**Who and why**
- City and airport fire brigades need a tracked robot with a water cannon, controlled by radio. It takes hoses to fires too hot or unsafe for crews.
- Brigades buy by tender: every figure is measured at acceptance, and standard spares must stay available for ten years.

**Water**
- 40 L/s at 0.8 MPa at the nozzle, at every aim, without tipping on level ground.
- Straight jet to fog of at least 100°.
- Aim 40° to each side, and from level to 75° up.
- Water may flow while the robot moves.

**Driving**
- At least 1 m/s. A steady pull of 1.5 kN on level ground, for two charged hoses.
- Without hoses: a 25° slope and a 120 mm kerb.
- Two hours' work, a quarter of it driving. Stations have 48 V chargers.

**Size and mass**
- At most 1,800 mm long with hose couplings, 950 mm wide, and 1,250 mm high with the cannon level.
- At most 400 kg.

**Must fit**
- Two 65 mm hoses, by couplings on G2½ threads.
- Cannon on a DN80 PN16 flange: eight M16 on a 160 mm circle.
- Pipework is tested at 2.4 MPa.

**Environment and safety**
- Radiant heat, spray, mud; IP65.
- A lost radio link or the stop button ends both drive and jet.
- A robot without power must go on cooling itself while its hoses are charged.
- It must be towable with its hull shut; each towing point takes 2.4 kN.

**Volume, price, maker**
- 100 a year.
- Middle of the market: performance decides, but price is scored.
- The maker is a sheet-metal and machine shop. There is no money for moulds or dies, and two fitters assemble with hand tools.

The designer's answer:

**The jet decides the layout**

Water at 0.8 MPa leaves at √(2 × 800,000 / 1,000) = 40 m/s, so 40 kg/s pushes back with 1,600 N. The tilt axis ends up 858 mm above the ground, and a level jet overturns with 1,600 × 0.858 = 1.37 kN m about the last road wheels. Against that stands the weight. I estimate 330 kg, with its centre 432 mm ahead of those wheels: 330 × 9.81 × 0.432 = 1.40 kN m. That is no margin.

A prop 250 mm behind the wheels would raise the weight's moment to 2.2 kN m, but it must be lifted whenever the robot moves, and water has to flow while it moves. So I limit the water instead. A bought DN80 reducing and shut-off valve in the feed pipe passes no more than 0.8 MPa, whatever the pump gives. The controller opens it only as far as keeps the weight's moment a quarter above those of jet, slope and hose pull together. Nothing measures that pull at a standstill yet: a sensor must be added, as assuming the full 1.5 kN would cost flow even with slack hoses. It is shut without current, so the stop button, a flat battery or a lost link ends the jet.

Weight belongs in front. Each track's motor and reducer weigh 19 kg. Moved from front to rear, the pair would take about 0.26 kN m from the weight's moment, and a full level jet would tip the robot. The drives and the 28 kg battery therefore share the front, and the electronics go behind.

**Track drives**

The sprocket drives the track at a radius of 95.5 mm. A 48 V, 1.5 kW motor gives 4.77 N m; through 25:1 at 90% that is 107 N m, or 2.2 kN from both tracks, at 120 rpm and 1.2 m/s. A 25° slope asks 1.37 kN, plus about 0.3 kN of rolling resistance.

Two motors across the hull take 2 × 235 = 470 mm of the 512 inside and leave 42 for two reducers. So each motor lies lengthwise on a right-angle reducer. A keyed shaft in two 6207 bearings carries the sprocket, which keeps the track's pull out of the reducer. Each motor has a 10 N m spring-applied brake. A twist-lock handle on the rear panel pulls it off for towing with the hull shut.

**Suspension and tracks**

Fixed wheels are simpler and don't squat under the recoil, but at a kerb they put the robot on one pair. I use five trailing arms a side. On average each carries 324 N on an 80 mm lever, or 26 N m. The damper acts at 90 mm, so it needs 288 N, which 40 N of preload and 10 mm at 25 N/mm supply. These springs stiffen to 75 N/mm against the recoil. The front pair has 60 N/mm and also keeps the tracks taut.

The idler is set by a threaded strut whose two nuts are open to a spanner behind the outer plate. It has no spring, so the track slackens when both end arms are fully in.

**Hull and covers**

The tub is one 4 mm sheet folded four times, welded between 6 mm sides. An 8 mm bridge takes the cannon's recoil into both sides. Laser, press brake and welding need no tooling at 100 a year. The skins are 2 mm. The middle deck stays under the cannon and a cover lifts off at each end, so the battery comes out and the controller's box opens with the cannon standing. Foam of 3 mm is squeezed to 2 by a spacer at each cover screw.

**Waterway**

A 66 mm bore carries 40 L/s at 11.7 m/s, a velocity head of 68 kPa; 50 mm would make it 208 kPa. The feed is DN80 stainless pipe, with grooved couplings at the main valve so that it can be changed without cutting the pipe.

Two loop arms round the nozzle would balance each other, but they would take both ends of the tilt axis. One loop on the right leaves the left end for the drive. It returns to the middle before the nozzle, so the recoil passes through both axes and the drives don't hold it.

Inlet Y, pedestal, turret and loop are hollow, curved or both. They are sand cast in A356 on cores and machined where they seal or bolt. That takes patterns and core boxes, still to be quoted, but no permanent moulds or dies.

**Aiming**

Both axes use a worm and a bought 56-tooth bronze wheel on a hollow aluminium spindle.

- **Tilt:** about 9 kg hangs 0.2 m ahead of the axis, or 18 N m, against 60 N m rated.
- **Pan:** the same mass on a 25° slope asks 7.5 N m, and a jet 10 mm off centre 16 N m, against 60.
- **Holding:** the lead angle is 4.8°, so the worm locks while friction stays above about 0.08. There is no brake.
- **Bearings:** water lifts the pan spindle with 0.8 × π/4 × 80² = 4 kN. The recoil adds 1,600 × 221 / 59 = 6 kN across the upper bearing. That is a crossed roller bearing with a static rating of 43 kN.

The tilt spindle runs right through the turret and takes its water by a window between two equal seals, so the pressure along it balances there.

**Jet and fog**

A cone stands 5 mm off the nozzle's seat. The ring passes π × (35 + 32.5) × 5 = 1,060 mm²; the flow needs 1,000. Drawn back, a sleeve holds 24 teeth in the sheet and leaves a 120° fog. Pushed 20 mm forward, its plain bore gathers a jet.

In fog the teeth fill 58% of the circle and can be pushed back with 0.58 × 1,600 × (1 − cos 60°) = 460 N. With the seal and the rod's offset I estimate 790 N. The self-locking actuator gives 1,000.

**Power, leads and cooling**

A 48 V, 60 Ah pack holds 2.9 kWh. Half an hour at 3.3 kW and 1.5 hours at 0.36 kW take 2.2. The stop button cuts the supply of all five drives and of the main valve's pilot. A controller that hangs would miss a lost link, so the command radio has a relay of its own, in series with the stop button. It opens when the link is lost, and cuts both track drives and the pilot.

Leads leave the deck through glands, and those to moving parts hang in loops long enough for the whole pan and tilt. The mast's lead runs inside its tube.

Four sprinklers are fed from ahead of the main valve, through a solenoid valve that is open without current. A dead robot on charged hoses goes on cooling itself.

**Assembly and service**

The hull is welded and coated first. Then come pins, drives, arms, outer plates and tracks; electrics and rear panel; pipework; bridge, deck and pedestal.

The cannon is built up in place, because its eight M16 screws must be tightened before the pan housing covers them. Only 17 mm remain above their heads, so changing the cannon means taking that housing off. Battery and covers go in last. Bearings, seals, keys and screws are standard sizes, for the ten years of spares.

**Check against the brief**

- **40 L/s at every aim: missed.** At 330 kg and with slack hoses, a level nozzle gets about 0.65 MPa, or 36 L/s. The valve opens fully from about 17° up, but its 0.8 MPa must also cover the losses on the way to the nozzle, so the nozzle gets less, and full flow there is to be tested. The valve's limit must rise by those losses, once they are measured. The pieces add up to nearer 363 kg, which would allow about 0.72 MPa, and full opening from 10°. The last road wheels, the idlers and the hull's rear must go 150 mm further back, of the 190 mm that the length limit leaves; each track gets five more links of 60 mm. The last road wheels then stand 350 mm behind the next, so the springs have to be worked out anew, and feed pipe, rear cover and leads laid out anew. I estimate that 45 kg move along, so the weight's moment becomes (330 × 0.582 − 45 × 0.15) × 9.81 = 1.82 kN m, 32% above the jet's; weight and centre are to be checked on scales. The longer track turns less easily.
- **Straight jet, and fog of 100°:** the geometry gives 120°; both to be tested.
- **Aim:** met; 45° each way, 0 to 85°.
- **Water while moving:** partly met. Driving forward against a level jet of 1.3 kN, with 1.5 kN of hoses and 0.3 kN of rolling resistance, asks 3.1 kN; the drives give 2.2 steadily. That leaves 0.4 kN for the recoil, so a level jet must then be throttled to about 0.2 MPa. Stronger drives would need a grip of 2,800 / 3,237 = 0.86, so I ask the brigades: are 20 L/s enough while hoses are hauled, and less wherever the grip is below 1,900 / 3,237 = 0.59?
- **1 m/s:** met, 1.2.
- **1.5 kN pull:** met on torque, with about 1.9 after rolling resistance; grip to be tested.
- **25° slope:** met on torque; grip to be tested.
- **120 mm kerb:** to be tested. The hull clears 150 mm.
- **Two hours, 48 V:** met by calculation.
- **Size:** met; about 1,610 long, or 1,760 with the longer track, 860 over the outer screw heads, 1,130 high.
- **400 kg:** met by estimate: 363 kg, and about 15 for the longer hull and tracks; to be weighed.
- **Hose threads and cannon flange:** met; G2½, and eight M16 on 160 mm.
- **2.4 MPa, IP65, radiant heat, mud:** to be tested.
- **Stop and lost link:** both met by the circuit; how soon the relay opens after the link is lost is to be tested.
- **Cooling without power:** water flows while the hoses are charged, 4 × 9 = 36 L/min at 0.8 MPa; whether it cools enough is to be tested.
- **Towing with the hull shut:** met.
- **2.4 kN on a towing point:** met in front, where two ribs back the wall: 2,400 × 166 × 346 / 512 = 269 N m bends them to 202 MPa even without the wall, and S235 yields at 235. The rear pair, on the bare 4 mm wall, is to be worked out and tested.
- **Ten years of spares:** to be agreed with the suppliers of valve, motors and tracks.
- **Two fitters, hand tools:** to be tried on the first robot; the heaviest piece lifted in is the 28 kg battery.
- **Price:** not costed; parts and hours must be added up before release.

Three weak spots remain. Even the throttled level jet needs a grip of 1,300 / 3,237 = 0.40, and the full one 0.49, which wet paving may not give. The robot would then slide back towards its crew, so the controller also keeps jet, slope and hose pull together below the tracks' grip, at the cost of flow. For that limit, grip must be measured on wet paving. The worms' self-locking depends on their grease; it must be tested warm and under vibration, and a worm that creeps needs a brake on its motor. A slack track could ride over the sprocket's teeth at a hard kerb: both end arms free 37 mm of the 45 that this takes, so the wear at which the track must be tightened has to be set.

The model below doesn't have the longer hull and track or the sensor for the hoses' pull yet. They must be drawn, and the grip limit set, before it is released; the valve's limit can be set at the first water test.

design.py (build123d, millimetres) builds the pieces and their assembly, and ends with product, the parts list, where each made piece names the folder of its shop programs. Its other words: bodies: what moves as one, the first standing still; joins: how the copies of a body hold; joints: a tree, each at 0 in the pose drawn; stops: copies that meet at the end of a range; loops: pins that close a linkage; couples: gears, screws, belts and cables; rolls: how it runs on the floor; springs: their two ends; cables: drawn only; order: each copy with the way it comes from, and how far; show: about six seconds of the product at work; along: threaded on before the wire is fixed; carries: the load of its use; yearly: how many are made in a year; spec: the ratings, loads, sizes and flows of such a product; drives: what moves each axis; tools: tool points with their payload. Part 1 of 5:

FILE: design.py
"""Tracked firefighting robot with a 40 L/s monitor. x to its right, y forward, z up; millimetres and degrees."""

from collections import namedtuple
from functools import cache
from math import acos, asin, atan2, cos, degrees, hypot, pi, radians, sin, sqrt, tan

from build123d import *


# A pattern of like holes that start on a face. kind: "plain", "reamed", "tapped" (all through), "blind" or "blind tapped"; head: a counterbore (d, depth).
Holes = namedtuple("Holes", "face spots d depth kind head pitch", defaults=("plain", None, None))


def ring(count, circle, start=0, about=(0, 0)):
    """Places on a bolt circle."""
    return [(about[0] + circle / 2 * cos(radians(start + 360 * k / count)), about[1] + circle / 2 * sin(radians(start + 360 * k / count))) for k in range(count)]


def corners(u, v, about=(0, 0)):
    """The four corners of a u by v rectangle."""
    return [(about[0] + a * u / 2, about[1] + b * v / 2) for a, b in ((1, 1), (-1, 1), (-1, -1), (1, -1))]


def top(z):
    return Plane.XY.offset(z)


def under(z):
    return Plane((0, 0, z), x_dir=(1, 0, 0), z_dir=(0, 0, -1))


SIDES = (1, -1)  # right, left
COARSE = {3: 0.5, 4: 0.7, 5: 0.8, 6: 1, 8: 1.25, 10: 1.5, 12: 1.75, 16: 2}
G_QUARTER, G_QUARTER_PITCH = 13.157, 1.337  # G1/4
G_INLET, G_INLET_PITCH = 75.184, 2.309  # G2 1/2
FINE = 1.5  # pitch of the fine threads, M12 to M22

# Hull
HULL_X, SIDE_T, TUB_T, TUB_R = 262, 6, 4, 6
INNER_X = HULL_X - SIDE_T
HULL_REAR, HULL_FRONT, HULL_BOTTOM, HULL_TOP = -600, 588, 150, 516
HULL_RAKE = 112  # both ends are raked at 45 degrees
FLOOR_Z = HULL_BOTTOM + TUB_T
RAIL_W, RAIL_T = 30, 8  # the rails take the covers' screws
RAIL, RAIL_Y, RAIL_SCREWS = (RAIL_W, 270, RAIL_T), (-427, 430), [(0, k * 115) for k in (-1, 0, 1)]
REAR_RAIL, REAR_RAIL_X, REAR_RAIL_SCREWS = (150, RAIL_W, RAIL_T), 120, [(s * 60, 0) for s in SIDES]
SHIM = (440, 48, 2)  # picked from 1 to 3 thick, to fill what welding and folding leave between bridge and hull
BRIDGE_X = INNER_X - SHIM[2]
CROSS_RAIL, CROSS_RAIL_SCREWS = (2 * BRIDGE_X, 40, RAIL_T), [(k * 160, 7) for k in (-1, 0, 1)]
BEARER, BEARER_Y = (420, 30, 12), (-465, -275, 200, 430)  # two under the tray, two under the battery
BEARER_TOP = FLOOR_Z + BEARER[2]
BRIDGE_T, BRIDGE_R, BRIDGE_Y, BRIDGE_FOOT = 8, 12, (-245, 225), 436
BRIDGE_BOLTS = [(sum(BRIDGE_Y) / 2 + k * 100, 460) for k in range(-2, 3)]
RAILS = [Pos(s * (INNER_X - RAIL_W / 2), y, HULL_TOP - RAIL_T) for s in SIDES for y in RAIL_Y]
REAR_RAILS = [Pos(s * REAR_RAIL_X, HULL_REAR + TUB_T + RAIL_W / 2, HULL_TOP - RAIL_T) for s in SIDES]
CROSS_RAILS = [Pos(0, y, HULL_TOP - RAIL_T) * Rot(0, 0, turn) * Pos(0, CROSS_RAIL[1] / 2) for y, turn in zip(BRIDGE_Y, (180, 0))]
VENT = (-350, 470)  # under each fender
TOW_EYES = [(s * 205, 296) for s in SIDES]
FRONT_EYES = [(s * 90, 380) for s in SIDES]  # to tow, lift and lash; they stand out ahead of camera and lamps
NOSE_RIB, NOSE_RIB_Z = (2 * INNER_X, 20, 10), (345, 405)
HULL_DRAIN_Y, DRAIN_D = (-420, 390), 22  # a one-way valve at each end of the floor
FRONT_LAMPS, CAMERA = [(s * 180, 380) for s in SIDES], (0, 380)

# Deck and covers: the deck stays under the monitor, and a cover lifts off at each end
SKIN, SKIN_R, DECK_Z = 2, 2, 520
DECK_UNDER = DECK_Z - SKIN
DECK_X, DECK_REAR, DECK_FRONT = 265, -605, 592
FENDER_REAR, FENDER_FRONT, FENDER_SLOPE, FENDER_W, FENDER_R, SKIRT_Z = -480, 450, 18, 90, 8, 434
RAMP_X, RAMP_Y, RAMP_SLOPE = 132, 300, 16
PANEL_BOTTOM, PANEL_REAR = 335, HULL_REAR - SKIN
STOP_BUTTON, GAUGE, CHARGE_SOCKET, ISOLATOR = (128, 460), (218, 456), (116, 390), (224, 392)
BRAKE_HANDLES = [(-164, 392), (-224, 392)]  # for the right track and the left: pulled and twisted, each holds its brake off for towing
PANEL_PARTS = [STOP_BUTTON, GAUGE, CHARGE_SOCKET, ISOLATOR, *BRAKE_HANDLES]
PANEL_SCREWS = [(x, 350) for x in (-235, -80, 80, 235)] + [(s * 235, 500) for s in SIDES]
ANTENNAS = [(s * 238, -578) for s in SIDES]
SEAMS, SEAM_W, RIB_BACK = (BRIDGE_Y[0] - 13, BRIDGE_Y[1] + 13), 2, 10  # over the cross rails
COVER_SCREWS = [tuple((at * Pos(*p)).position)[:2] for rails, spots in ((RAILS, RAIL_SCREWS), (REAR_RAILS, REAR_RAIL_SCREWS), (CROSS_RAILS, CROSS_RAIL_SCREWS)) for at in rails for p in spots]
DECK_SCREWS = corners(430, BRIDGE_Y[1] - BRIDGE_Y[0] - 40, (0, sum(BRIDGE_Y) / 2))
GASKET_T, COVER_SPACER = 3, (6.4, 12, DECK_UNDER - HULL_TOP)  # closed-cell EPDM, squeezed to the height of a spacer at each screw
NOTCH_X, NOTCH_Z, BULB = 140, 430, 8  # the front wall under the ramp, and its seal
MAST, SPRINKLER = (0, -160), (0, -216)
FRONT_SPRINKLERS, NOSE_SPRINKLER = [(s * 140, 185) for s in SIDES], (0, 310)  # they wet the side that faces the fire: monitor, front cover, ramp and front wall
DECK_SPRINKLERS = [(SPRINKLER, 180), *[(spot, -90) for spot in FRONT_SPRINKLERS]]  # each with the way that its hose leaves
GLANDS = [(x, MAST[1]) for x in (62, -62, -100)]
PEDESTAL_TOP, PEDESTAL_FLATS, PEDESTAL_WALL = 590, (332, 288, 226), 9  # across flange, foot and top
PEDESTAL_FLANGE, PEDESTAL_ROOF = 9, 12
PEDESTAL_BOLTS = ring(8, 310)

# Tracks: 150 x 60 x 46, steel-cored rubber. They are driven at the front, where the drives' weight stands against the recoil
TRACK_X, TRACK_W, TRACK_LINKS = 350, 150, 46
BELT, TREAD, CORD, CORE_W, GUIDE_H, GUIDE_X = 16, 12, 7.5, 31.5, 20, (15, 26)
SPROCKET, SPROCKET_R, SPROCKET_TIP, SPROCKET_TEETH, SPROCKET_T = (496, 305), 88, 108, 10, 20  # the track needs 45 of slack to ride over the teeth
TOOTH = (23.4, 6, 14)  # width at the root, height of the straight flank, width at the tip; two cores leave 24.4 between them
IDLER, IDLER_D = (-488, 311), 164
ROLLERS, ROLLER_D = [(y, 355) for y in (-250, 45, 285)], 76

# Suspension; an arm's points are measured from its pivot
WHEEL_D, WHEEL_HALF, WHEEL_GAP, WHEEL_Y = 130, 46, 28, (-385, -185, -15, 155, 355)
WHEEL_Z = BELT + TREAD + WHEEL_D / 2
ARM_WHEEL, ARM_EYE = (-80, -100), (-90, 0)
ARM_T, ARM_HALF, SLEEVE_HALF, BUSH_FLANGE = 6, 49, 61, 2
FORK_PLAY = 0.1  # at each end of the axle and the damper's pin, which slide into the welded fork
PIVOTS = [(y - ARM_WHEEL[0], WHEEL_Z - ARM_WHEEL[1]) for y in WHEEL_Y]
DAMPER_L, DAMPER_LEAN = 140, (28, 7, 7, 7, 7)  # under the robot's weight; the rearmost leans out of the idler's way
DAMPER_SAG, DAMPER_BUMP = 10, 24  # its stroke, out and in from there
ARM_ANCHORS = [Vector(*ARM_EYE) + Vector(0, DAMPER_L).rotate(Axis.Z, -lean) for lean in DAMPER_LEAN]
ANCHORS = [(y + anchor.X, z + anchor.Y) for (y, z), anchor in zip(PIVOTS, ARM_ANCHORS)]
SPRING_SEAT, DAMPER_BODY, EYE_D, EYE_W = 22, 76, 34, 24  # the first two from the eyes
SPRING_D, SPRING_WIRE, FRONT_WIRE, SPRING_L = 46, 6, 7, DAMPER_L - 2 * SPRING_SEAT
END_PLAY, PLATE_T = 0.5, 6
PLATE_X = TRACK_X + SLEEVE_HALF + BUSH_FLANGE + END_PLAY
PIN_L = PLATE_X - HULL_X
PIN_D, RUN, BUSH_RUN = 20, 0.08, 0.12  # play of a pin in a damper's eye, and in a bush before pressing closes that by 0.03
PIN_THREAD = 18  # M10 in each end
SPIGOT_D, SPIGOT_L, SPIGOT_PLAY = 15, 5.5, 0.2  # on both ends of the pins, in hull and outer plate
PIVOT_COLLAR, EYE_COLLAR, PIN_FLATS = 28, 26, (22, 12, 10)  # the flats: across, wide, their middle from the hull
WHEEL_SEAT = 26  # from the wheel's middle to its bearings
# Rollers on the front arm's sleeve and on the crank's back the track's sloping runs at a kerb: its lugs stay 19 and 8 clear of the sleeves
KERB_D, KERB_JOURNAL, KERB_W, KERB_PLAY, KERB_SPLIT, KERB_SCREW = 112, 31, WHEEL_HALF - WHEEL_GAP, 0.2, 50, (26, 12)  # the screws: from the axis, head from the split
CRANK_ROLLER_D, CRANK_ROLLER_HUB, CRANK_ROLLER_RIM = 90, 46, WHEEL_HALF + 2  # its rim lets the last road wheel pass

# The idler runs in a forked crank. A threaded strut from the rearmost anchor pin sets it, by two nuts that lie open behind the outer plate:
# 15 back to tighten, 35 forward to free 45 of track, enough to work the guide lugs off it
CRANK, CRANK_T, CRANK_ENDS = (-468, 208), 8, (23, 21)
IDLER_HALF, IDLER_SEAT, IDLER_WASHER = 28, 13, (25, 35, 2)  # DIN 988
CRANK_HALF = IDLER_HALF + IDLER_WASHER[2] + 0.2
AXLE_HEAD, AXLE_FLATS = (40, 24), 32
STRUT_Z, STRUT_L, STRUT_IN, BLOCK_D = CRANK_HALF + CRANK_T + AXLE_HEAD[1] / 2, 190, 15, 56
STRUT_RUN = Vector(*ANCHORS[0]) - Vector(*IDLER)

# Ball bearings, all sealed on both sides: bore, outside, width
WHEEL_BEARING, IDLER_BEARING, SHAFT_BEARING = (20, 47, 14), (25, 52, 15), (35, 72, 17)
SWIVEL_BEARING, WORM_BEARING = (80, 100, 10), (15, 32, 9)
THRUST_BEARING = (80, 120, 16)  # crossed rollers, C0 43 kN; the water lifts the pan spindle with 4 kN (12 at the test), and the recoil adds 6 across
TIGHT = 0.012  # of a k5 journal in its ring, or a ring in an N7 seat
HOT_TIGHT = 0.028  # of an outer ring that turns with an aluminium wheel, in a P7 seat: it grips to 65 C, and retaining compound to 200 C
SNUG = 0.02  # play of a g6 journal
END_FLOAT = 0.3  # where a row of rings is shut in at both ends

# Track drive, measured outward from the hull's side
HOUSING_D, HOUSING_FLANGE, HOUSING_L, HOUSING_BOLTS = 90, (132, 10), 62, ring(6, 110)
REDUCER_PILOT = 4  # the housing reaches through the hull and centres the reducer
SHAFT_BEARINGS, SHAFT_END_D, SHAFT_Z = (-SIDE_T - REDUCER_PILOT, 35), 30, (-66, 109)
HUB_Z, HUB_D, HUB_FLANGE, HUB_BOLTS = (66, 110), 56, 108, ring(6, 84)
SPROCKET_Z = TRACK_X - HULL_X - SPROCKET_T / 2
DRIVE_KEY, DRIVE_KEY_DEPTH, DRIVE_KEYS = (8, 7, 40), 4, (-38, 87.5)  # DIN 6885 A
MOTOR_AXIS, MOTOR_FACE, MOTOR_L, MOTOR_BOLTS = -76, 147, 235, ring(4, 130, 45)
DRIVE_RATIO = 25

# Waterway: DN80 pipe, 88.9 x 3
PIPE_Z, PIPE_D, PIPE_WALL, PIPE_BEND = 444, 88.9, 3, 114
PAN_Y, BORE = 45, 66
PIPE_FLANGE, PIPE_BOLTS, PIPE_SOCKET = (136, 14), ring(6, 116, 30), 4
PIPE_START = HULL_REAR + TUB_T + PIPE_FLANGE[1] - PIPE_SOCKET
GROOVE, SPOOL_L, SPOOL_BORE, SPOOL_PORT = (84.9, 15.9, 8), 100, 76, 53  # grooved ends to AWWA C606, DN80: diameter, from the end, wide
GROOVE_GAP, CLAMP_D, CLAMP_ROOM, CLAMP_BOLT, CLAMP_EAR, CLAMP_SLIT = 2, 120, 108, 74, 14, 2  # between two ends; the coupling that joins them
MAIN_L, MAIN_D, MAIN_ROOM, MAIN_BORE, MAIN_SEAT, MAIN_STROKE = 200, 124, 114, 70, 52, 22
MAIN_Y = PIPE_START + SPOOL_L + GROOVE_GAP
FEED_Y = MAIN_Y + MAIN_L + GROOVE_GAP + SPOOL_L
PIPE_L = PAN_Y - PIPE_BEND - FEED_Y
RISER_D, RISER_T, RISER_BOLTS, RISER_SOCKET = 200, 20, ring(8, 160, 22.5), 100  # DN80 PN16
ROOF_HOLE, SEAL_LEAD = RISER_SOCKET + 3, (1.2, 3.3)  # the base's O-ring passes the pedestal free, and enters the riser by a cone of 20 degrees
Y_FORK, Y_SPLAY, Y_BRANCH, Y_D, Y_BORE, Y_FLANGE, Y_THREAD, Y_RELIEF = 24, 27, 106, 90, 60, 20, 16, 5
Y_THROAT = 70
VALVE_L, DROOP, SWIVEL_R, SWIVEL_LEG, SWIVEL_ROLL, COUPLING_L = 92, 30, 60, 24, 28, 82
STANDPIPE_D, STANDPIPE_L = 22, 40
SPRAY_VALVE_H, SPLITTER_L, SPLITTER_PITCH, SPRAY_RISER_H = 36, 34, 14, 46
HOSE_D, HOSE_BEND, HOSE_IN, HOSE_X = 8, 35, 14, (-216, -230)  # the spray's hoses run forward along the left side, two by two
ELBOW_DROP, ELBOW_REACH, ELBOW_ROOM = 15, 24, (38, 7)  # of a sprinkler's elbow: its socket behind the sheet, and from its axis; its hole in the bridge, and that from its axis

# The flanged joint that the monitor's waterway uses throughout: a pilot, an 80 x 3 O-ring and six M6
JOINT_D, JOINT_BOLTS = 118, ring(6, 102, 30)
PAN_FLANGE, TILT_FLANGE, NOZZLE_FLANGE = 7, 5, 10
PILOT_D, PILOT_L, SOCKET_L, GLAND_W, GLAND_H = 80, 7.5, 8, 4, 2.4
SLIP = 0.06  # play of a pilot

# Monitor
PAN, ELEVATION, PAN_LIMIT, TILT_LIMITS = -13, 12, 45, (0, 85)
BASE_FLANGE, BASE_NECK, GEAR_Z = 14, 128, 640
BASE_WASHER = (17, 30, 3)
GEAR_H, GEAR_FLOOR, GEAR_ROOM, GEAR_BOLTS = 56, 10, 132, ring(6, 114)
PAN_HOUSING_D, TILT_HOUSING_D = 200, 152
PAN_LID_T, PAN_LID_BOLTS, TILT_LID_T, TILT_LID_BOLTS = 14, [ring(1, 180, angle)[0] for angle in (0, 90, 180, 240, 300)], 6, ring(6, 142)
MODULE, WHEEL_TEETH, WORM_D, FACE_W, BACKLASH = 2, 56, 24, 16, 0.25
LEAD_ANGLE = degrees(asin(MODULE / WORM_D))
WORM_LEAD = pi * MODULE / cos(radians(LEAD_ANGLE))
GEAR_D = WHEEL_TEETH * WORM_LEAD / pi
WORM_Y, WORM_Z = (GEAR_D + WORM_D) / 2, GEAR_H / 2
WORM_HALF, WORM_NECK, WORM_SHOULDER, BOSS_HALF = 20, 18, 58, 70
GEAR_HUB, GEAR_NOSE = 92, 20
# A disc under each worm wheel carries a lug. It meets a pin just past each end of the range, and covers the home switch in one half of the range,
# so that the controller knows from the start which way home lies
DISC_T, LUG_R, LUG_ARC, STOP_CIRCLE, STOP_PIN, STOP_SWING = 5, 63, 60, 116, (8, 18), PAN_LIMIT + 2
DISC_Z, LUG_AT = WORM_Z - FACE_W / 2 - DISC_T, -90 - LUG_ARC / 2
STOP_PINS = [ring(1, STOP_CIRCLE, LUG_AT + s * (LUG_ARC / 2 + STOP_SWING + degrees(asin(STOP_PIN[0] / STOP_CIRCLE))))[0] for s in SIDES]
DISC_SHIM = (80, 100, 1.5)  # under each disc; picked from 1 to 2 thick in steps of 0.1, so that the circlip just enters its groove
SHIM_Z = DISC_Z - DISC_SHIM[2]
TILT_MIDDLE = sum(TILT_LIMITS) / 2
GEAR_KEY, GEAR_KEY_DEPTH, GEAR_KEY_Z = (6, 6, 32), 3.5, (DISC_Z + WORM_Z + GEAR_NOSE) / 2  # DIN 6885 B, through disc and wheel
GEAR_KEYSEAT = (*GEAR_KEY[:2], GEAR_KEY[2] + GEAR_KEY[0])
GEARMOTOR_BOLTS, GEARMOTOR_L, CAP_BOLTS = corners(44, 44), 128, ring(4, 44, 45)
SWITCH_Z, SWITCH_L, SWITCH_GAP = DISC_Z + DISC_T / 2, 45, 1
SPINDLE_D, SPINDLE_NECK, SPINDLE_TAIL, CLIP_T, CLIP_GROOVE = 80, 86, -36, 2.5, 76.5  # DIN 471
TURRET_Z, TILT_Z = 724, 858
BARREL_D, BARREL_FLANGE, BARREL_X, BARREL_L, BARREL_SEAT = 116, 132, -15, 110, 8
LINER_D, LINER_L, BARREL_ROOM = 92, 14, 86  # the tilt seals run in two liners, and pass free over the port between them
WEEP_D, WEEP_ROOM, WEEP_LEAN = 3, 4, 42  # what passes a water seal runs out before it reaches a bearing
COLUMN = [(0, 0, 59), (16, 0, 58), (40, -2, 52), (75, -7, 49), (110, -13, 50), (TILT_Z - TURRET_Z, BARREL_X, 51)]  # height, lean, radius
COLUMN_CORE = [(0, 0), (16, 0), (50, -7), (90, BARREL_X), (TILT_Z - TURRET_Z, BARREL_X)]  # it opens midway between the liners
LOOP_D, LOOP_R, LOOP_END, LOOP_FLANGE = 90, 54, 180, 16
TILT_GEAR_X = BARREL_X - BARREL_L / 2
LAMP_JOURNAL, LAMP_NUT_H, LAMP_STUD, LAMP_D, LAMP_L = 97, 5, 19, 84, 76
NOZZLE_D, NOZZLE_L, NOZZLE_WEB, NOZZLE_SEAL = 88, 164, (40, 58), 132
FOG, SEAT_R, RING_GAP, BAFFLE_R, BAFFLE_END = 120, 35, 5, 38, 171  # the fog's cone; a gap of 5 at the seat passes 40 L/s at 0.8 MPa
PORT_R, PORT_W, PORT_ARC = 22.5, 20, 55
SLEEVE_Z, SLEEVE_D, SLEEVE_BORE, SLEEVE_STROKE = (54, 112, 178), (102, 118), NOZZLE_D + 0.4, 20
GUIDE_STRIP, GUIDE_STRIP_Z, GUIDE_GROOVE = (9.7, 1.5), (76, 146), 10  # PTFE; the sleeve covers both all the way, and would lock only at a friction of 0.4
FOG_TEETH, FOG_NOTCH, FOG_CROWN = 24, 6, (55, 171)  # they break up the sheet and fill the cone; inner radius and foot
SHAPER = (70, 35)  # straightens the water after the loop
BUMPER_D, BUMPER_WALL, BUMPER_Z = 126, 7, (146, 168)
NOZZLE_ROLL = -60  # the actuator rides high on the left
YOKE_T, YOKE_BOLTS, ACTUATOR_R, ACTUATOR_L, ACTUATOR_BOLTS = 10, [ring(1, 110, angle)[0] for angle in (25, 180, 335)], 86, 76, (-14, 14)
ACTUATOR_MOTOR = 32  # from the rod to the motor, which lies beside it in the case

# Mast
MAST_D, MAST_WALL, MAST_STEP, MAST_TIP_D, MAST_TOP, MAST_FOOT = 28, 2, 900, 16, 1040, (64, 10, 44)
MAST_BOLTS, GROMMET_D, GROMMET_ROOM = ring(4, 50, 45), 22, 35

# Electrics
BATTERY, BATTERY_Y = (230, 290, 250), 315
BATTERY_TOP = BEARER_TOP + BATTERY[2]
HANDLE = (120, 40, 20, 10)  # one on each side: wide, out, below the lid, rod
STOP_BAR, STOP_PLAY = (120, 8, 30), 1  # one on each side of the battery
HOLD_BAR, HOLD_Y, HOLD_BOLT, LUG = (440, 30, 8), (290, 430), 205, (65, 30, 10)
PAD, PAD_X, PAD_SQUEEZED = (40, 30, 5), 85, 3.5
TRAY_X, TRAY_Y, TRAY_T, TRAY_BOLT = 212, (-480, -260), 4, 190
TRAY_MIDDLE = sum(TRAY_Y) / 2
TRAY_TOP = BEARER_TOP + TRAY_T
DRIVER, DRIVER_AT = (170, 100, 52), (-20, 267)
DRIVER_BOLTS = corners(190, 70)
# Units: middle, size; each has two ears for M4 along y. The fuse lies across the battery's lid, the others on the tray
FUSE, FUSE_Y = ((0, 0), (36, 70, 34)), 335
CONTACTOR, CONVERTER = ((92, TRAY_MIDDLE), (56, 56, 66)), ((164, TRAY_MIDDLE), (76, 110, 34))
RADIOS = [((x, TRAY_MIDDLE), (52, 90, 26)) for x in (-32, 32)]
BOARD, BOARD_AT, BOARD_BOLTS, STANDOFF_H = (100, 160, 1.6), (-132, TRAY_MIDDLE), corners(90, 150), 12
BOARD_CORNER, BOARD_HOLE = 3, 3.2
CASE, CASE_WALL, CASE_BOSS, CASE_LID_T, CASE_BOLTS, ENTRY_T = (BOARD_AT, (140, 176, 92)), 3, 8, 6, corners(124, 160), 12  # the board's sealed box; its leads leave on the right
BOARD_Z = TRAY_TOP + CASE_BOSS + STANDOFF_H
LEAK_SENSOR, LEAK_AT = (30, 20, 8), (-35, -230)  # on the floor; wet, it makes the controller shut the main valve

# The board's sockets: x and y from its middle, the lead's diameter, and the height over the board at which that leaves the box
LOW, MIDWAY, HIGH = 30, 46, 62
PLUGS = {"supply": (32, -62, 7, LOW), "contactor": (38, -38, 4, LOW), "pressure": (38, -20, 4, LOW), "gauge": (38, 0, 5, LOW), "right driver": (38, 20, 5, LOW), "right lamp": (38, 40, 5, LOW),
         "pan switch": (38, 58, 4, LOW), "main valve": (24, 68, 4, LOW), "video radio": (6, -68, 5, MIDWAY), "stop": (-22, 40, 7, MIDWAY), "spray valve": (8, 68, 4, MIDWAY),
         "command radio": (-16, -68, 6, HIGH), "mast": (-38, -50, 5, HIGH), "turret": (-38, -18, 8, HIGH), "pan motor": (-38, 16, 6, HIGH), "left driver": (-38, 40, 5, HIGH),
         "left lamp": (-38, 58, 5, HIGH), "leak sensor": (-18, 68, 4, HIGH)}


def ears(unit):
    (x, y), size = unit
    return [(x, y + s * (size[1] / 2 + 7)) for s in SIDES]


# Holes that are drilled, reamed or tapped after cutting
REAR_WALL = Plane((0, HULL_REAR, 0), x_dir=(1, 0, 0), z_dir=(0, -1, 0))
TUB_TAPS = Holes(REAR_WALL, PANEL_SCREWS, 4, TUB_T, "tapped")
HULL_DRAINS = Holes(under(HULL_BOTTOM), [(0, -y) for y in HULL_DRAIN_Y], DRAIN_D, TUB_T, "tapped", pitch=FINE)
RIB_HOLE = Holes(top(NOSE_RIB[2]), [(HOSE_X[1], 0)], HOSE_D + 2, NOSE_RIB[2])
SIDE_TAPS = Holes(top(SIDE_T), [(DRIVER_AT[0] + u, DRIVER_AT[1] + v) for u, v in DRIVER_BOLTS], 6, SIDE_T, "tapped")
VENT_TAP = Holes(top(SIDE_T), [VENT], 12, SIDE_T, "tapped", pitch=FINE)
RAIL_TAPS, REAR_RAIL_TAPS, CROSS_RAIL_TAPS = [Holes(top(RAIL_T), spots, 6, RAIL_T, "tapped") for spots in (RAIL_SCREWS, REAR_RAIL_SCREWS, CROSS_RAIL_SCREWS)]
BEARER_TAPS = Holes(top(BEARER[2]), [(s * TRAY_BOLT, 0) for s in SIDES], 6, BEARER[2], "tapped")
LUG_TAP = Holes(top(LUG[2]), [(HOLD_BOLT - INNER_X + LUG[0] / 2, 0)], 8, LUG[2], "tapped")
HOLD_BAR_HOLES = Holes(top(HOLD_BAR[2]), [(s * HOLD_BOLT, 0) for s in SIDES], 9, HOLD_BAR[2])
BLOCK_TAP = Holes(Plane((-BLOCK_D / 2, 0, STRUT_Z), z_dir=(-1, 0, 0)), [(0, 0)], 12, BLOCK_D / 2 - 8, "tapped")
STRUT_HOLE = Holes(Plane((AXLE_FLATS / 2, 0, STRUT_Z), z_dir=(1, 0, 0)), [(0, 0)], 13, AXLE_FLATS)
BRIDGE_TAPS = [
    Holes(top(DECK_UNDER), [(x, y + PAN_Y) for x, y in PEDESTAL_BOLTS], 8, BRIDGE_T, "tapped"),
    Holes(top(DECK_UNDER), [(x + MAST[0], y + MAST[1]) for x, y in MAST_BOLTS] + DECK_SCREWS, 6, BRIDGE_T, "tapped"),
    *[Holes(Plane((s * BRIDGE_X, 0, 0), x_dir=(0, s, 0), z_dir=(s, 0, 0)), [(s * y, z) for y, z in BRIDGE_BOLTS], 8, BRIDGE_T, "tapped") for s in SIDES]]
TRAY_TAPS = [Holes(top(TRAY_T), [p for unit in units for p in ears(unit)], 4, TRAY_T, "tapped") for units in ((CONTACTOR, CONVERTER, *RADIOS), (CASE,))]
KERB_HOLES = [Holes(Plane((KERB_SCREW[0], KERB_D / 2, KERB_W / 2), z_dir=(0, 1, 0)), [(0, 0)], 6.6, KERB_D / 2, head=(11, KERB_D / 2 - KERB_SCREW[1])),
              Holes(Plane((-KERB_SCREW[0], 0, KERB_W / 2), z_dir=(0, -1, 0)), [(0, 0)], 6, 16, "blind tapped")]
HOUSING_HOLES = Holes(top(HOUSING_FLANGE[1]), HOUSING_BOLTS, 11, HOUSING_FLANGE[1])
HUB_TAPS = Holes(top(SPROCKET_Z), HUB_BOLTS, 8, 10, "tapped")
SPROCKET_HOLES = Holes(top(SPROCKET_T), HUB_BOLTS, 9, SPROCKET_T)
IDLER_HOLES = Holes(top(13), ring(6, 112), 25, 26)
PEDESTAL_HOLES = [Holes(top(PEDESTAL_FLANGE), PEDESTAL_BOLTS, 9, PEDESTAL_FLANGE), Holes(top(PEDESTAL_TOP - DECK_Z), RISER_BOLTS, 17.5, PEDESTAL_ROOF)]
PIPE_FLANGE_HOLES = Holes(top(PIPE_FLANGE[1]), PIPE_BOLTS, 9, PIPE_FLANGE[1])
SPOOL_HOLE = Holes(Plane((PIPE_D / 2, 0, SPOOL_PORT), x_dir=(0, 1, 0), z_dir=(1, 0, 0)), [(0, 0)], 16.2, 10)
RISER_TAPS = Holes(top(RISER_T), RISER_BOLTS, 16, RISER_T, "tapped")
Y_TAPS = Holes(under(0), PIPE_BOLTS, 8, 12, "blind tapped")
Y_DRAIN = Holes(Plane((0, -58, 40), z_dir=(0, -1, 0)), [(0, 0)], G_QUARTER, 28, "tapped", pitch=G_QUARTER_PITCH)
BASE_HOLES = [Holes(top(BASE_FLANGE), RISER_BOLTS, 17.5, BASE_FLANGE), Holes(top(GEAR_Z - PEDESTAL_TOP), GEAR_BOLTS, 8, 17, "blind tapped")]
FLOOR_HOLES = Holes(top(GEAR_FLOOR), GEAR_BOLTS, 9, GEAR_FLOOR)
STOP_HOLES = Holes(top(GEAR_FLOOR), STOP_PINS, STOP_PIN[0], GEAR_FLOOR)  # reamed
PAN_LID_TAPS, TILT_LID_TAPS = Holes(top(GEAR_H), PAN_LID_BOLTS, 8, 17, "blind tapped"), Holes(top(GEAR_H), TILT_LID_BOLTS, 4, 7.5, "blind tapped")
PAN_LID_HOLES = Holes(top(PAN_LID_T), PAN_LID_BOLTS, 9, PAN_LID_T, head=(14, 8.5))
BOX_AT = (0, 46)  # the junction box on the tilt lid
TILT_LID_HOLES = [Holes(top(TILT_LID_T), TILT_LID_BOLTS, 4.5, TILT_LID_T), Holes(top(TILT_LID_T), [(s * 30, BOX_AT[1]) for s in SIDES], 4, TILT_LID_T, "tapped")]
CAP_HOLES = Holes(top(6), CAP_BOLTS, 4.5, 6)
CAP_H, CAP_ROOF = 24, 8
CAP_TAP = Holes(top(CAP_H), [(0, 0)], 12, CAP_ROOF, "tapped", pitch=FINE)  # with its plug out, a screwdriver turns the worm when the power is gone
YOKE_TAPS = Holes(under(SLEEVE_Z[1]), YOKE_BOLTS, 4, 8, "blind tapped")
BAFFLE_HOLES = Holes(top(BAFFLE_END), ring(2, 40), 6, 5, "blind")  # for a pin spanner
MAST_FOOT_HOLES = Holes(top(MAST_FOOT[1]), MAST_BOLTS, 6.6, MAST_FOOT[1])


def boss_face(end):
    """The face at one end of the worm's bore."""
    return Plane((end * BOSS_HALF, WORM_Y, WORM_Z), x_dir=(0, end, 0), z_dir=(end, 0, 0))


def boss_taps(motor_end):
    return [Holes(boss_face(motor_end), GEARMOTOR_BOLTS, 5, 10, "blind tapped"), Holes(boss_face(-motor_end), CAP_BOLTS, 4, 8, "blind tapped")]


def switch_tap(housing_d):
    return Holes(Plane((0, -housing_d / 2, SWITCH_Z), z_dir=(0, -1, 0)), [(0, 0)], 8, (housing_d - GEAR_ROOM) / 2 + 1, "tapped", pitch=1)


def joint_holes(face, t):
    return Holes(face, JOINT_BOLTS, 6.6, t)


def joint_taps(face):
    return Holes(face, JOINT_BOLTS, 6, 12, "blind tapped")


# Features that many pieces share

def half_section(*points):
    """A sketch of (r, z) points to revolve about z; a third number chamfers that corner."""
    path = []
    for before, point, after in zip(points[-1:] + points[:-1], points, points[1:] + points[:1]):
        here = Vector(*point[:2])
        path += [here + (Vector(*other[:2]) - here).normalized() * point[2] for other in (before, after)] if len(point) > 2 else [here]
    with BuildSketch(Plane.XZ) as sketch:
        Polygon(*[(p.X, p.Y) for p in path], align=None)
    return sketch.sketch


def outline(plane, *points):
    """A sketch of (u, v) points; a third number rounds that corner."""
    with BuildSketch(plane) as sketch:
        Polygon(*[p[:2] for p in points], align=None)
        for point in points:
            if len(point) > 2:
                fillet(sketch.vertices().sort_by_distance((*point[:2], 0))[0], point[2])
    return sketch.sketch


def both_sides(*points):
    """An outline's points, followed by their mirror images in u = 0."""
    return [*points, *[(-p[0], *p[1:]) for p in reversed(points)]]


def strip(plane, points, t, r):
    """The section of a folded sheet: one face runs through the points, the other lies t to the left; r is the inside radius."""
    line = [Vector(*p) for p in points]
    ways = [(b - a).normalized() for a, b in zip(line, line[1:])]
    near, far = [], []
    for p, a, b in zip(line, ways[:1] + ways, ways + ways[-1:]):
        q, turn = p + Vector(-(a + b).Y, (a + b).X) * (t / (1 + a.dot(b))), a.cross(b).Z
        radii = ((), ()) if abs(turn) < 1e-6 else ((r + t,), (r,)) if turn > 0 else ((r,), (r + t,))
        near.append((p.X, p.Y, *radii[0]))
        far.append((q.X, q.Y, *radii[1]))
    return outline(plane, *near, *reversed(far))


def fold_down(plane, a, b, angle):
    """Adds a bend along the edge a-b of the cover sheet, which lies left of it. Gives the flange's plane: y leads away from the middle of the bend."""
    a, b = plane.from_local_coords(a), plane.from_local_coords(b)
    along, up = (b - a).normalized(), plane.z_dir
    axis = Axis(a - up * FENDER_R, along)
    revolve(Face(Wire.make_polygon([a, b, b + up * SKIN, a + up * SKIN])), axis, angle)
    turn = Axis((0, 0, 0), along)
    return Plane((a + b) / 2 - up * FENDER_R + up.rotate(turn, angle) * FENDER_R, x_dir=-along, z_dir=up.rotate(turn, angle))


def pitch_of(holes):
    return holes.pitch or COARSE[holes.d]


def pocket(face, d, depth, spots=((0, 0),)):
    """Cuts round, flat-bottomed pockets down from a face."""
    with BuildSketch(face) as sketch:
        with Locations(*spots):
            Circle(d / 2)
    extrude(sketch.sketch, -depth, mode=Mode.SUBTRACT)


def drill(*patterns):
    """Cuts patterns of holes. A blind thread's core hole runs three pitches deeper."""
    for holes in patterns:
        pocket(holes.face, holes.d, holes.depth, holes.spots)
        if holes.kind == "blind tapped":
            pocket(holes.face, holes.d - pitch_of(holes), holes.depth + 3 * pitch_of(holes), holes.spots)
        if holes.head:
            pocket(holes.face, *holes.head, holes.spots)


def lead_in(face, d, chamfer):
    """Chamfers the mouth of a bore."""
    revolve(face * half_section((0, 0), (d / 2 + chamfer, 0), (d / 2, -chamfer), (0, -chamfer)), Axis(face.origin, face.z_dir), mode=Mode.SUBTRACT)


def joint_socket(face):
    """The pilot's bore and the O-ring's room in a casting's flange."""
    pocket(face, PILOT_D, SOCKET_L)
    pocket(face, PILOT_D + 2 * GLAND_H, GLAND_W)


def key_face(d, z, turn=0):
    """The face on which a keyseat or a flat on a shaft about z begins; its x runs along the shaft."""
    out = Vector(1, 0, 0).rotate(Axis.Z, turn)
    return Plane(out * (d / 2) + Vector(0, 0, z), x_dir=(0, 0, 1), z_dir=out)


def flat(face, d, wide, depth):
    """Mills across a shaft of d."""
    with BuildSketch(face) as sketch:
        Rectangle(wide, d + 2)
    extrude(sketch.sketch, -depth, mode=Mode.SUBTRACT)


def keyseat(face, key, depth):
    with BuildSketch(face) as sketch:
        SlotOverall(key[2], key[0])
    extrude(sketch.sketch, -depth, mode=Mode.SUBTRACT)


def keyway_reach(d, key, depth):
    return d / 2 + key[1] - depth + 0.3


def keyway(d, key, depth, z0, z1):
    reach = keyway_reach(d, key, depth)
    extrude(outline(top(z0), (0, -key[0] / 2), (reach, -key[0] / 2), (reach, key[0] / 2), (0, key[0] / 2)), z1 - z0, mode=Mode.SUBTRACT)


def seal_groove(d, z):
    """The four points of a groove for a 3 mm O-ring in a round of d, from z upward."""
    return [(d / 2, z), (d / 2 - GLAND_H, z), (d / 2 - GLAND_H, z + GLAND_W), (d / 2, z + GLAND_W)]


def tapped_end(z, way, d=10, depth=PIN_THREAD):
    """A thread in the end of a shaft at z; way is 1 at the upper end."""
    return Holes(top(z) if way > 0 else under(z), [(0, 0)], d, depth, "blind tapped")


def shifted(points, by):
    return [(u + by[0], v + by[1]) for u, v in points]


# Hull

def hull_line(inset=0):
    """The tub's section from the top of the rear wall to the top of the front wall."""
    rear, front, bottom, knee = HULL_REAR + inset, HULL_FRONT - inset, HULL_BOTTOM + inset, HULL_RAKE - inset * (1 - tan(pi / 8))
    return [(rear, HULL_TOP), (rear, bottom + knee), (rear + knee, bottom), (front - knee, bottom), (front, bottom + knee), (front, HULL_TOP)]


def make_hull_tub():
    front_wall = Plane((0, HULL_FRONT, 0), x_dir=(-1, 0, 0), z_dir=(0, 1, 0))
    with BuildPart() as part:
        extrude(strip(Plane.YZ, hull_line(), TUB_T, TUB_R), INNER_X, both=True)
        pocket(REAR_WALL, PILOT_D + 0.6, TUB_T, [(0, PIPE_Z)])
        pocket(REAR_WALL, 9.5, TUB_T, shifted(PIPE_BOLTS, (0, PIPE_Z)))
        pocket(REAR_WALL, 12.5, TUB_T, TOW_EYES)
        extrude(outline(REAR_WALL, (88, 366, 8), (246, 366, 8), (246, 484, 8), (88, 484, 8)), -TUB_T, mode=Mode.SUBTRACT)  # behind the controls
        pocket(REAR_WALL, 38, TUB_T, BRAKE_HANDLES)
        pocket(front_wall, 22.5, TUB_T, [*FRONT_LAMPS, CAMERA])
        pocket(front_wall, 13.5, TUB_T, [NOSE_SPRINKLER])
        pocket(front_wall, 12.5, TUB_T, FRONT_EYES)
        extrude(outline(front_wall, *both_sides((NOTCH_X, HULL_TOP), (NOTCH_X, NOTCH_Z, BULB))), -TUB_T, mode=Mode.SUBTRACT)  # under the ramp
        drill(TUB_TAPS, HULL_DRAINS)
    return part.part


def make_hull_side():
    """Its edge runs along the middle of the tub's, for an outside corner weld."""
    line = hull_line(TUB_T / 2)
    with BuildPart() as part:
        extrude(outline(Plane.XY, line[0], *[(*p, TUB_R + TUB_T / 2) for p in line[1:-1]], line[-1]), SIDE_T)
        pocket(top(SIDE_T), SPIGOT_D + SPIGOT_PLAY, SIDE_T, [*PIVOTS, *ANCHORS, *ROLLERS, CRANK])
        pocket(top(SIDE_T), 9.5, SIDE_T, BRIDGE_BOLTS)
        pocket(top(SIDE_T), 11, SIDE_T, shifted(HOUSING_BOLTS, SPROCKET))
        pocket(top(SIDE_T), HOUSING_D + 0.4, SIDE_T, [SPROCKET])
        drill(SIDE_TAPS, VENT_TAP)
    return part.part


def make_bar(size, *holes):
    with BuildPart() as part:
        Box(*size, align=(Align.CENTER, Align.CENTER, Align.MIN))
        drill(*holes)
    return part.part


def make_deck_rail():
    return make_bar(RAIL, RAIL_TAPS)


def make_rear_rail():
    return make_bar(REAR_RAIL, REAR_RAIL_TAPS)


def make_cross_rail():
    return make_bar(CROSS_RAIL, CROSS_RAIL_TAPS)


def make_floor_bearer():
    return make_bar(BEARER, BEARER_TAPS)


def make_nose_rib():
    return make_bar(NOSE_RIB, RIB_HOLE)


def make_bridge_shim():
    """Its slots slip down over the bridge's screws."""
    long, high, t = SHIM
    with BuildPart() as part:
        with BuildSketch():
            with Locations(BRIDGE_BOLTS[2]):
                RectangleRounded(long, high, 3)
            with Locations(*shifted(BRIDGE_BOLTS, (0, -high / 2))):
                SlotCenterToCenter(high, 9.5, 90, mode=Mode.SUBTRACT)
        extrude(amount=t)
    return part.part


def make_bridge():
    """Carries the monitor's recoil into both sides of the hull."""
    line = both_sides((BRIDGE_X, BRIDGE_FOOT), (BRIDGE_X, DECK_UNDER))
    with BuildPart() as part:
        extrude(strip(Plane.XZ.offset(-BRIDGE_Y[1]), line, BRIDGE_T, BRIDGE_R), BRIDGE_Y[1] - BRIDGE_Y[0])
        pocket(top(DECK_UNDER), RISER_D + 6, BRIDGE_T, [(0, PAN_Y)])
        pocket(top(DECK_UNDER), 28, BRIDGE_T, GLANDS)
        pocket(top(DECK_UNDER), GROMMET_ROOM, BRIDGE_T, [MAST])
        pocket(top(DECK_UNDER), ELBOW_ROOM[0], BRIDGE_T, [ring(1, 2 * ELBOW_ROOM[1], turn, spot)[0] for spot, turn in DECK_SPRINKLERS])
        drill(*BRIDGE_TAPS)
    return part.part


# Deck and covers

def fender_point(along, above=SKIN):
    """(x, z) of a point on the fender's slope, so far along it and above its underside."""
    a = radians(FENDER_SLOPE)
    return DECK_X + (FENDER_R + above) * sin(a) + along * cos(a), DECK_UNDER - FENDER_R + (FENDER_R + above) * cos(a) - along * sin(a)


SKIRT_X = fender_point(FENDER_W, -FENDER_R)[0] + FENDER_R + SKIN
NOSE_Y, SHOULDER_X = DECK_FRONT + SKIN, RAMP_X + SKIN
RELIEF = 2  # at the end of a bend, filled by the corner weld


def fenders(rear, front, skirt_front):
    """Folds a sloping fender with its skirt down from each side of a cover sheet."""
    half, short = (front - rear) / 2, (skirt_front - rear) / 2
    for s in SIDES:
        slope = fold_down(top(DECK_UNDER), *[(s * DECK_X, y) for y in (rear, front)[::s]], FENDER_SLOPE)
        edge = [(s * half, FENDER_W), (s * (half - 2 * short), FENDER_W)]
        extrude(outline(slope, (s * half, 0), *edge, (-s * half, 0)), SKIN)
        skirt = fold_down(slope, *edge[::s], 90 - FENDER_SLOPE)
        extrude(outline(skirt, *both_sides((short, 0), (short, skirt.origin.Z - SKIRT_Z))), SKIN)

def make_deck():
    rear, front = SEAMS[0] + SEAM_W / 2, SEAMS[1] - SEAM_W / 2
    with BuildPart() as part:
        extrude(outline(top(DECK_UNDER), *both_sides((DECK_X, rear), (DECK_X, front))), SKIN)
        fenders(rear, front, front)
        pocket(top(DECK_Z), RISER_D + 6, SKIN, [(0, PAN_Y)])
        pocket(top(DECK_Z), 10, SKIN, shifted(PEDESTAL_BOLTS, (0, PAN_Y)))
        pocket(top(DECK_Z), 7.5, SKIN, [*DECK_SCREWS, *shifted(MAST_BOLTS, MAST)])
        pocket(top(DECK_Z), 16.5, SKIN, GLANDS)
        pocket(top(DECK_Z), GROMMET_D + 6, SKIN, [MAST])
        pocket(top(DECK_Z), 13.5, SKIN, [spot for spot, _ in DECK_SPRINKLERS])
    return part.part


def make_rear_cover():
    inset, front = DECK_X - RELIEF, SEAMS[0] - SEAM_W / 2
    with BuildPart() as part:
        extrude(outline(top(DECK_UNDER), *both_sides((DECK_X, DECK_REAR, 4), (DECK_X, FENDER_REAR - RELIEF), (inset, FENDER_REAR - RELIEF), (inset, FENDER_REAR), (DECK_X, FENDER_REAR), (DECK_X, front))), SKIN)
        fenders(FENDER_REAR, front, front)
        pocket(top(DECK_Z), 7.5, SKIN, [p for p in COVER_SCREWS if p[1] < 0])
        pocket(top(DECK_Z), 16.5, SKIN, ANTENNAS)
    return part.part


def make_front_cover():
    rear = SEAMS[1] + SEAM_W / 2
    with BuildPart() as part:
        extrude(outline(top(DECK_UNDER), *both_sides((DECK_X, rear), (DECK_X, DECK_FRONT), (SHOULDER_X, DECK_FRONT), (SHOULDER_X, RAMP_Y))), SKIN)
        fenders(rear, DECK_FRONT, FENDER_FRONT)
        pocket(top(DECK_Z), 7.5, SKIN, [p for p in COVER_SCREWS if p[1] > 0])
    return part.part


def make_fender_rib():
    """Inside a fender at each seam; under a load it comes to bear on the hull's side"""
    (x, z), inner, outer = fender_point(0, 0), HULL_X + 1, SKIRT_X - SKIN
    with BuildPart() as part:
        extrude(outline(Plane.XY, (inner, SKIRT_Z), (outer, SKIRT_Z), (outer, z - (outer - x) * tan(radians(FENDER_SLOPE)), FENDER_R), (x, z), (inner, z)), SKIN)
    return part.part


def make_fender_end():
    high = fender_point(0)[1]
    with BuildPart() as part:
        extrude(outline(Plane.XY, (DECK_X, SKIRT_Z), (SKIRT_X, SKIRT_Z), (SKIRT_X, high - (SKIRT_X - fender_point(0)[0]) * tan(radians(FENDER_SLOPE)), FENDER_R + SKIN), fender_point(0), (DECK_X, high)), SKIN)
    return part.part


FENDER_NOSE_RUN = Vector(fender_point(FENDER_W)[0] - fender_point(0)[0], FENDER_FRONT - DECK_FRONT)


def make_fender_nose():
    with BuildPart() as part:
        extrude(outline(Plane.XY, (0, SKIRT_Z), (FENDER_NOSE_RUN.length, SKIRT_Z), (FENDER_NOSE_RUN.length, fender_point(FENDER_W)[1]), (0, fender_point(0)[1])), SKIN)
    return part.part


def ramp_z(y):
    """The height of the ramp's underside."""
    return DECK_UNDER - (y - RAMP_Y) * tan(radians(RAMP_SLOPE))


def make_ramp_cheek():
    """Where the nose seal bears, its lower edge is flush with the ramp's underside."""
    flush = [(y, ramp_z(y)) for y in (NOSE_Y - 50, NOSE_Y)]
    with BuildPart() as part:
        extrude(outline(Plane.XY, (RAMP_Y, DECK_Z), (RAMP_Y, DECK_Z - 10), *flush, (NOSE_Y, DECK_Z)), SKIN)
    return part.part


def make_ramp():
    """The floor of the hollow in the front cover."""
    with BuildPart() as part:
        extrude(outline(Plane.XY, *both_sides((RAMP_X, 0), (RAMP_X, (NOSE_Y - 1 - RAMP_Y) / cos(radians(RAMP_SLOPE))))), SKIN)
    return part.part


def make_deck_nose():
    with BuildPart() as part:
        extrude(outline(Plane.XY, (SHOULDER_X, SKIRT_Z), (DECK_X + 3, SKIRT_Z), (DECK_X + 3, DECK_Z), (SHOULDER_X, DECK_Z)), SKIN)
    return part.part


def make_rear_panel():
    face, cheek = REAR_WALL.offset(SKIN), FENDER_REAR - SKIN - 1
    with BuildPart() as part:
        extrude(strip(top(PANEL_BOTTOM), [(-DECK_X, cheek), (-DECK_X, PANEL_REAR), (DECK_X, PANEL_REAR), (DECK_X, cheek)], SKIN, SKIN_R), DECK_UNDER - 0.5 - PANEL_BOTTOM)
        extrude(outline(Plane.YZ, (-588, PANEL_BOTTOM), (cheek, PANEL_BOTTOM), (cheek, SKIRT_Z)), DECK_X, both=True, mode=Mode.SUBTRACT)  # beside the tracks
        pocket(face, PILOT_D + 0.6, SKIN, [(0, PIPE_Z)])
        pocket(face, 9.5, SKIN, shifted(PIPE_BOLTS, (0, PIPE_Z)))
        pocket(face, 5, SKIN, PANEL_SCREWS)
        pocket(face, 22.5, SKIN, PANEL_PARTS)
    return part.part


def make_deck_gasket():
    """Lies on the hull's rim and under both seams."""
    inner, narrow, rear, front, nose = INNER_X - RAIL_W, INNER_X - 4, HULL_REAR + TUB_T + 4, HULL_FRONT - 10, SHOULDER_X - 0.5
    aft, fore, rail_end = BRIDGE_Y[0] - CROSS_RAIL[1], BRIDGE_Y[1] + CROSS_RAIL[1], RAIL_Y[0] - RAIL[1] / 2
    tab, tab_in, tab_out = HULL_REAR + TUB_T + RAIL_W, REAR_RAIL_X - REAR_RAIL[0] / 2, REAR_RAIL_X + REAR_RAIL[0] / 2
    with BuildPart() as part:
        extrude(outline(Plane.XY, *both_sides((HULL_X, HULL_REAR, 2), (HULL_X, HULL_FRONT, 2), (nose, HULL_FRONT), (nose, front), (inner, front), (inner, fore))), GASKET_T)
        extrude(outline(Plane.XY, *both_sides((narrow, BRIDGE_Y[0] - 1), (narrow, BRIDGE_Y[1] + 1))), GASKET_T, mode=Mode.SUBTRACT)
        extrude(outline(Plane.XY, *both_sides((tab_in, rear), (tab_in, tab), (tab_out, tab), (tab_out, rear), (narrow, rear), (narrow, rail_end), (inner, rail_end), (inner, aft))), GASKET_T, mode=Mode.SUBTRACT)
        pocket(top(GASKET_T), COVER_SPACER[1], GASKET_T, COVER_SCREWS)
    return part.part


def octagon(z, flats, r):
    with BuildSketch(top(z)) as sketch:
        RegularPolygon(flats / 2, 8, major_radius=False, rotation=22.5)
        fillet(sketch.vertices(), r)
    return sketch.sketch


PEDESTAL_H, ROOF_SEAT = PEDESTAL_TOP - DECK_Z, (RISER_D + 2, 3)  # the seat is milled for the riser's flange
CEILING = PEDESTAL_H - PEDESTAL_ROOF - ROOF_SEAT[1]


def pedestal_flats(z):
    return PEDESTAL_FLATS[1] + (PEDESTAL_FLATS[2] - PEDESTAL_FLATS[1]) * (z - PEDESTAL_FLANGE) / (PEDESTAL_H - PEDESTAL_FLANGE)


def make_pedestal_outside(stock=0):
    """With stock on the faces that are milled."""
    with BuildPart() as part:
        loft([octagon(z, PEDESTAL_FLATS[0] - z / 10, 10) for z in (-stock, PEDESTAL_FLANGE)], ruled=True)
        loft([octagon(z, pedestal_flats(z), 10) for z in (PEDESTAL_FLANGE, PEDESTAL_H + stock)], ruled=True)
        fillet(part.faces().filter_by(Plane.XY).sort_by(Axis.Z)[1].inner_wires()[0].edges(), 5)
    return part.part


def make_pedestal_core(past=0):
    with BuildPart() as part:
        loft([octagon(z, pedestal_flats(z) - 2 * PEDESTAL_WALL, 10) for z in (-past, CEILING)], ruled=True)
        fillet(part.edges().group_by(Axis.Z)[-1], 5)
    return part.part


def make_pedestal():
    with BuildPart() as part:
        add(make_pedestal_outside())
        add(make_pedestal_core(), mode=Mode.SUBTRACT)
        pocket(under(CEILING), *ROOF_SEAT)
        pocket(top(PEDESTAL_H), ROOF_HOLE, PEDESTAL_ROOF)
        lead_in(top(PEDESTAL_H), ROOF_HOLE, 1)
        drill(*PEDESTAL_HOLES)
    return part.part


# Suspension

def make_outer_plate():
    """It rises toward the track only where a roller or the idler holds that up."""
    low, high, crest, lobe = 214, 350, ROLLERS[0][1] + 18, 22
    lower = [p for y, z in PIVOTS[:-1] for p in ((y - 44, low, 20), (y - 16, z - lobe, 18), (y + 16, z - lobe, 18), (y + 44, low, 20))]
    upper = [p for y, z in ROLLERS[1::-1] for p in ((y + 40, high, 14), (y + 14, crest, 16), (y - 14, crest, 16), (y - 40, high, 14))]
    (cy, cz), (py, pz), ry = CRANK, PIVOTS[-1], ROLLERS[-1][0]
    with BuildPart() as part:
        extrude(outline(
            Plane.XY, (-452, 350, 20), (-452, 254, 30), (cy - 20, cz + 12, 16), (cy - 14, cz - 19, 16), (cy + 16, cz - 19, 16), (cy + 50, low, 20), *lower,
            (py - 62, low, 20), (py - 22, pz - 30, 26), (py + 36, pz - 18, 26), (py + 30, pz + 42, 26), (py - 28, pz + 66, 20), (py - 10, crest, 18),
            (ry - 14, crest, 16), (ry - 40, high, 14), *upper, (-331, high, 14), (-357, crest, 16)), PLATE_T)
        pocket(top(PLATE_T), SPIGOT_D + SPIGOT_PLAY, PLATE_T, [*PIVOTS, *ANCHORS, *ROLLERS, CRANK])
        pocket(top(PLATE_T), 36, PLATE_T, [(y, 286) for y in WHEEL_Y])
        pocket(top(PLATE_T), 22, PLATE_T, [(y - 16, 254) for y, z in PIVOTS[:-1]])
    return part.part


def pin_flats(collar_d):
    return [key_face(collar_d, PIN_FLATS[2], turn) for turn in (0, 180)]


def make_frame_pin(collar_d, collar_l, play):
    """Stands in hull and outer plate by its spigots. A spanner holds it by the collar."""
    r, spigot = (PIN_D - play) / 2, SPIGOT_D / 2
    with BuildPart() as part:
        revolve(half_section((0, -SPIGOT_L), (spigot, -SPIGOT_L, 1), (spigot, 0), (collar_d / 2, 0, 0.5), (collar_d / 2, collar_l, 0.5), (r, collar_l), (r, PIN_L, 0.3),
                             (spigot, PIN_L), (spigot, PIN_L + SPIGOT_L, 1), (0, PIN_L + SPIGOT_L)))
        for face in pin_flats(collar_d):
            flat(face, collar_d, PIN_FLATS[1], (collar_d - PIN_FLATS[0]) / 2)
        drill(*PIN_TAPS)
    return part.part


PIN_TAPS = [tapped_end(-SPIGOT_L, -1), tapped_end(PIN_L + SPIGOT_L, 1)]
AXLE_HALF, EYE_ROOM = ARM_HALF - FORK_PLAY, EYE_W / 2 + 0.2


def make_pivot_pin():
    return make_frame_pin(PIVOT_COLLAR, 2 * TRACK_X - PLATE_X - HULL_X, BUSH_RUN)


def make_anchor_pin():
    return make_frame_pin(EYE_COLLAR, TRACK_X - HULL_X - EYE_ROOM, RUN)


def make_damper_pin():
    r = (PIN_D - RUN) / 2
    with BuildPart() as part:
        revolve(half_section((0, -AXLE_HALF), (EYE_COLLAR / 2, -AXLE_HALF, 1), (EYE_COLLAR / 2, -EYE_ROOM, 0.5), (r, -EYE_ROOM), (r, AXLE_HALF, 1), (0, AXLE_HALF)))
        drill(tapped_end(-AXLE_HALF, -1), tapped_end(AXLE_HALF, 1))
    return part.part


SPACER_D, SPACER_WALL = 25, 2
ANCHOR_SPACER_L, DAMPER_SPACER_L = PLATE_X - TRACK_X - EYE_ROOM - 0.2, ARM_HALF - EYE_ROOM - 0.2


def make_tube(d, wall, length):
    with BuildPart() as part:
        with BuildSketch():
            Circle(d / 2)
            Circle(d / 2 - wall, mode=Mode.SUBTRACT)
        extrude(amount=length)
    return part.part


def make_anchor_spacer():
    return make_tube(SPACER_D, SPACER_WALL, ANCHOR_SPACER_L)


def make_damper_spacer():
    return make_tube(SPACER_D, SPACER_WALL, DAMPER_SPACER_L)


SLEEVE_OD, SLEEVE_STEP, BUSH_D, BUSH_L, BUSH_RIM = 34, 32, 24, 20, 36


def belt_points(circles, out=0):
    """For each of the circles (u, v, r), taken clockwise, the angle at which a taut belt meets it and the angle that it wraps."""
    leaves = [atan2(v1 - v0, u1 - u0) + acos((r0 - r1) / hypot(u1 - u0, v1 - v0)) for (u0, v0, r0), (u1, v1, r1) in zip(circles, circles[1:] + circles[:1])]
    return [(u, v, r + out, meets, (meets - left) % (2 * pi)) for (u, v, r), meets, left in zip(circles, leaves[-1:] + leaves[:-1], leaves)]


def belt_face(circles, out=0):
    """The face inside a taut belt round the circles."""
    arcs = [[(u + r * cos(a - k * wrap / 2), v + r * sin(a - k * wrap / 2)) for k in range(3)] for u, v, r, a, wrap in belt_points(circles, out)]
    with BuildSketch() as sketch:
        with BuildLine():
            for arc, following in zip(arcs, arcs[1:] + arcs[:1]):
                ThreePointArc(*arc)
                Line(arc[2], following[0])
        make_face()
    return sketch.sketch


def make_arm_plate():
    with BuildPart() as part:
        extrude(belt_face([(0, 0, 25), (*ARM_WHEEL, 17), (*ARM_EYE, 16)]), ARM_T)
        pocket(top(ARM_T), SLEEVE_STEP + 0.3, ARM_T)
        pocket(top(ARM_T), 10.5, ARM_T, [ARM_WHEEL, ARM_EYE])
        pocket(top(ARM_T), 40, ARM_T, [(-56, -32)])
    return part.part


def make_fork_sleeve(half, stock=0, groove=()):
    """With a shoulder for each plate of a fork, half from its middle. One bore takes both bushes; stock is left in it until the fork is welded."""
    with BuildPart() as part:
        revolve(half_section(*both_ends((BUSH_D / 2 - stock, SLEEVE_HALF, 0.5 + stock), (SLEEVE_STEP / 2, SLEEVE_HALF, 0.5), (SLEEVE_STEP / 2, half), (SLEEVE_OD / 2, half), *groove)))
    return part.part


def make_arm_sleeve(stock=0):
    return make_fork_sleeve(ARM_HALF, stock)


def make_front_sleeve(stock=0):
    """A kerb roller runs in each of its two grooves."""
    outer, inner = WHEEL_HALF + KERB_PLAY, WHEEL_GAP - KERB_PLAY
    return make_fork_sleeve(ARM_HALF, stock, [(SLEEVE_OD / 2, outer), (KERB_JOURNAL / 2, outer), (KERB_JOURNAL / 2, inner), (SLEEVE_OD / 2, inner)])


def kerb_outline():
    with BuildSketch() as sketch:
        Circle(KERB_D / 2)
        split(bisect_by=Plane.ZX)
    return sketch.sketch


def make_kerb_roller():
    """One of two like halves, which are screwed together round the front sleeve once the sprocket is on."""
    with BuildPart() as part:
        extrude(kerb_outline(), KERB_W)
        pocket(top(KERB_W), KERB_JOURNAL + KERB_PLAY, KERB_W)
        drill(*KERB_HOLES)
    return part.part


def both_ends(*points):
    """A half section's points, followed by their mirror images in z = 0."""
    return [*points, *[(p[0], -p[1], *p[2:]) for p in reversed(points)]]


def make_arm_bush():
    r = BUSH_D / 2 + 0.02  # pressed in
    with BuildPart() as part:
        revolve(half_section((PIN_D / 2, -BUSH_L, 0.3), (r, -BUSH_L, 0.5), (r, 0), (BUSH_RIM / 2, 0), (BUSH_RIM / 2, BUSH_FLANGE), (PIN_D / 2, BUSH_FLANGE, 0.5)))
    return part.part
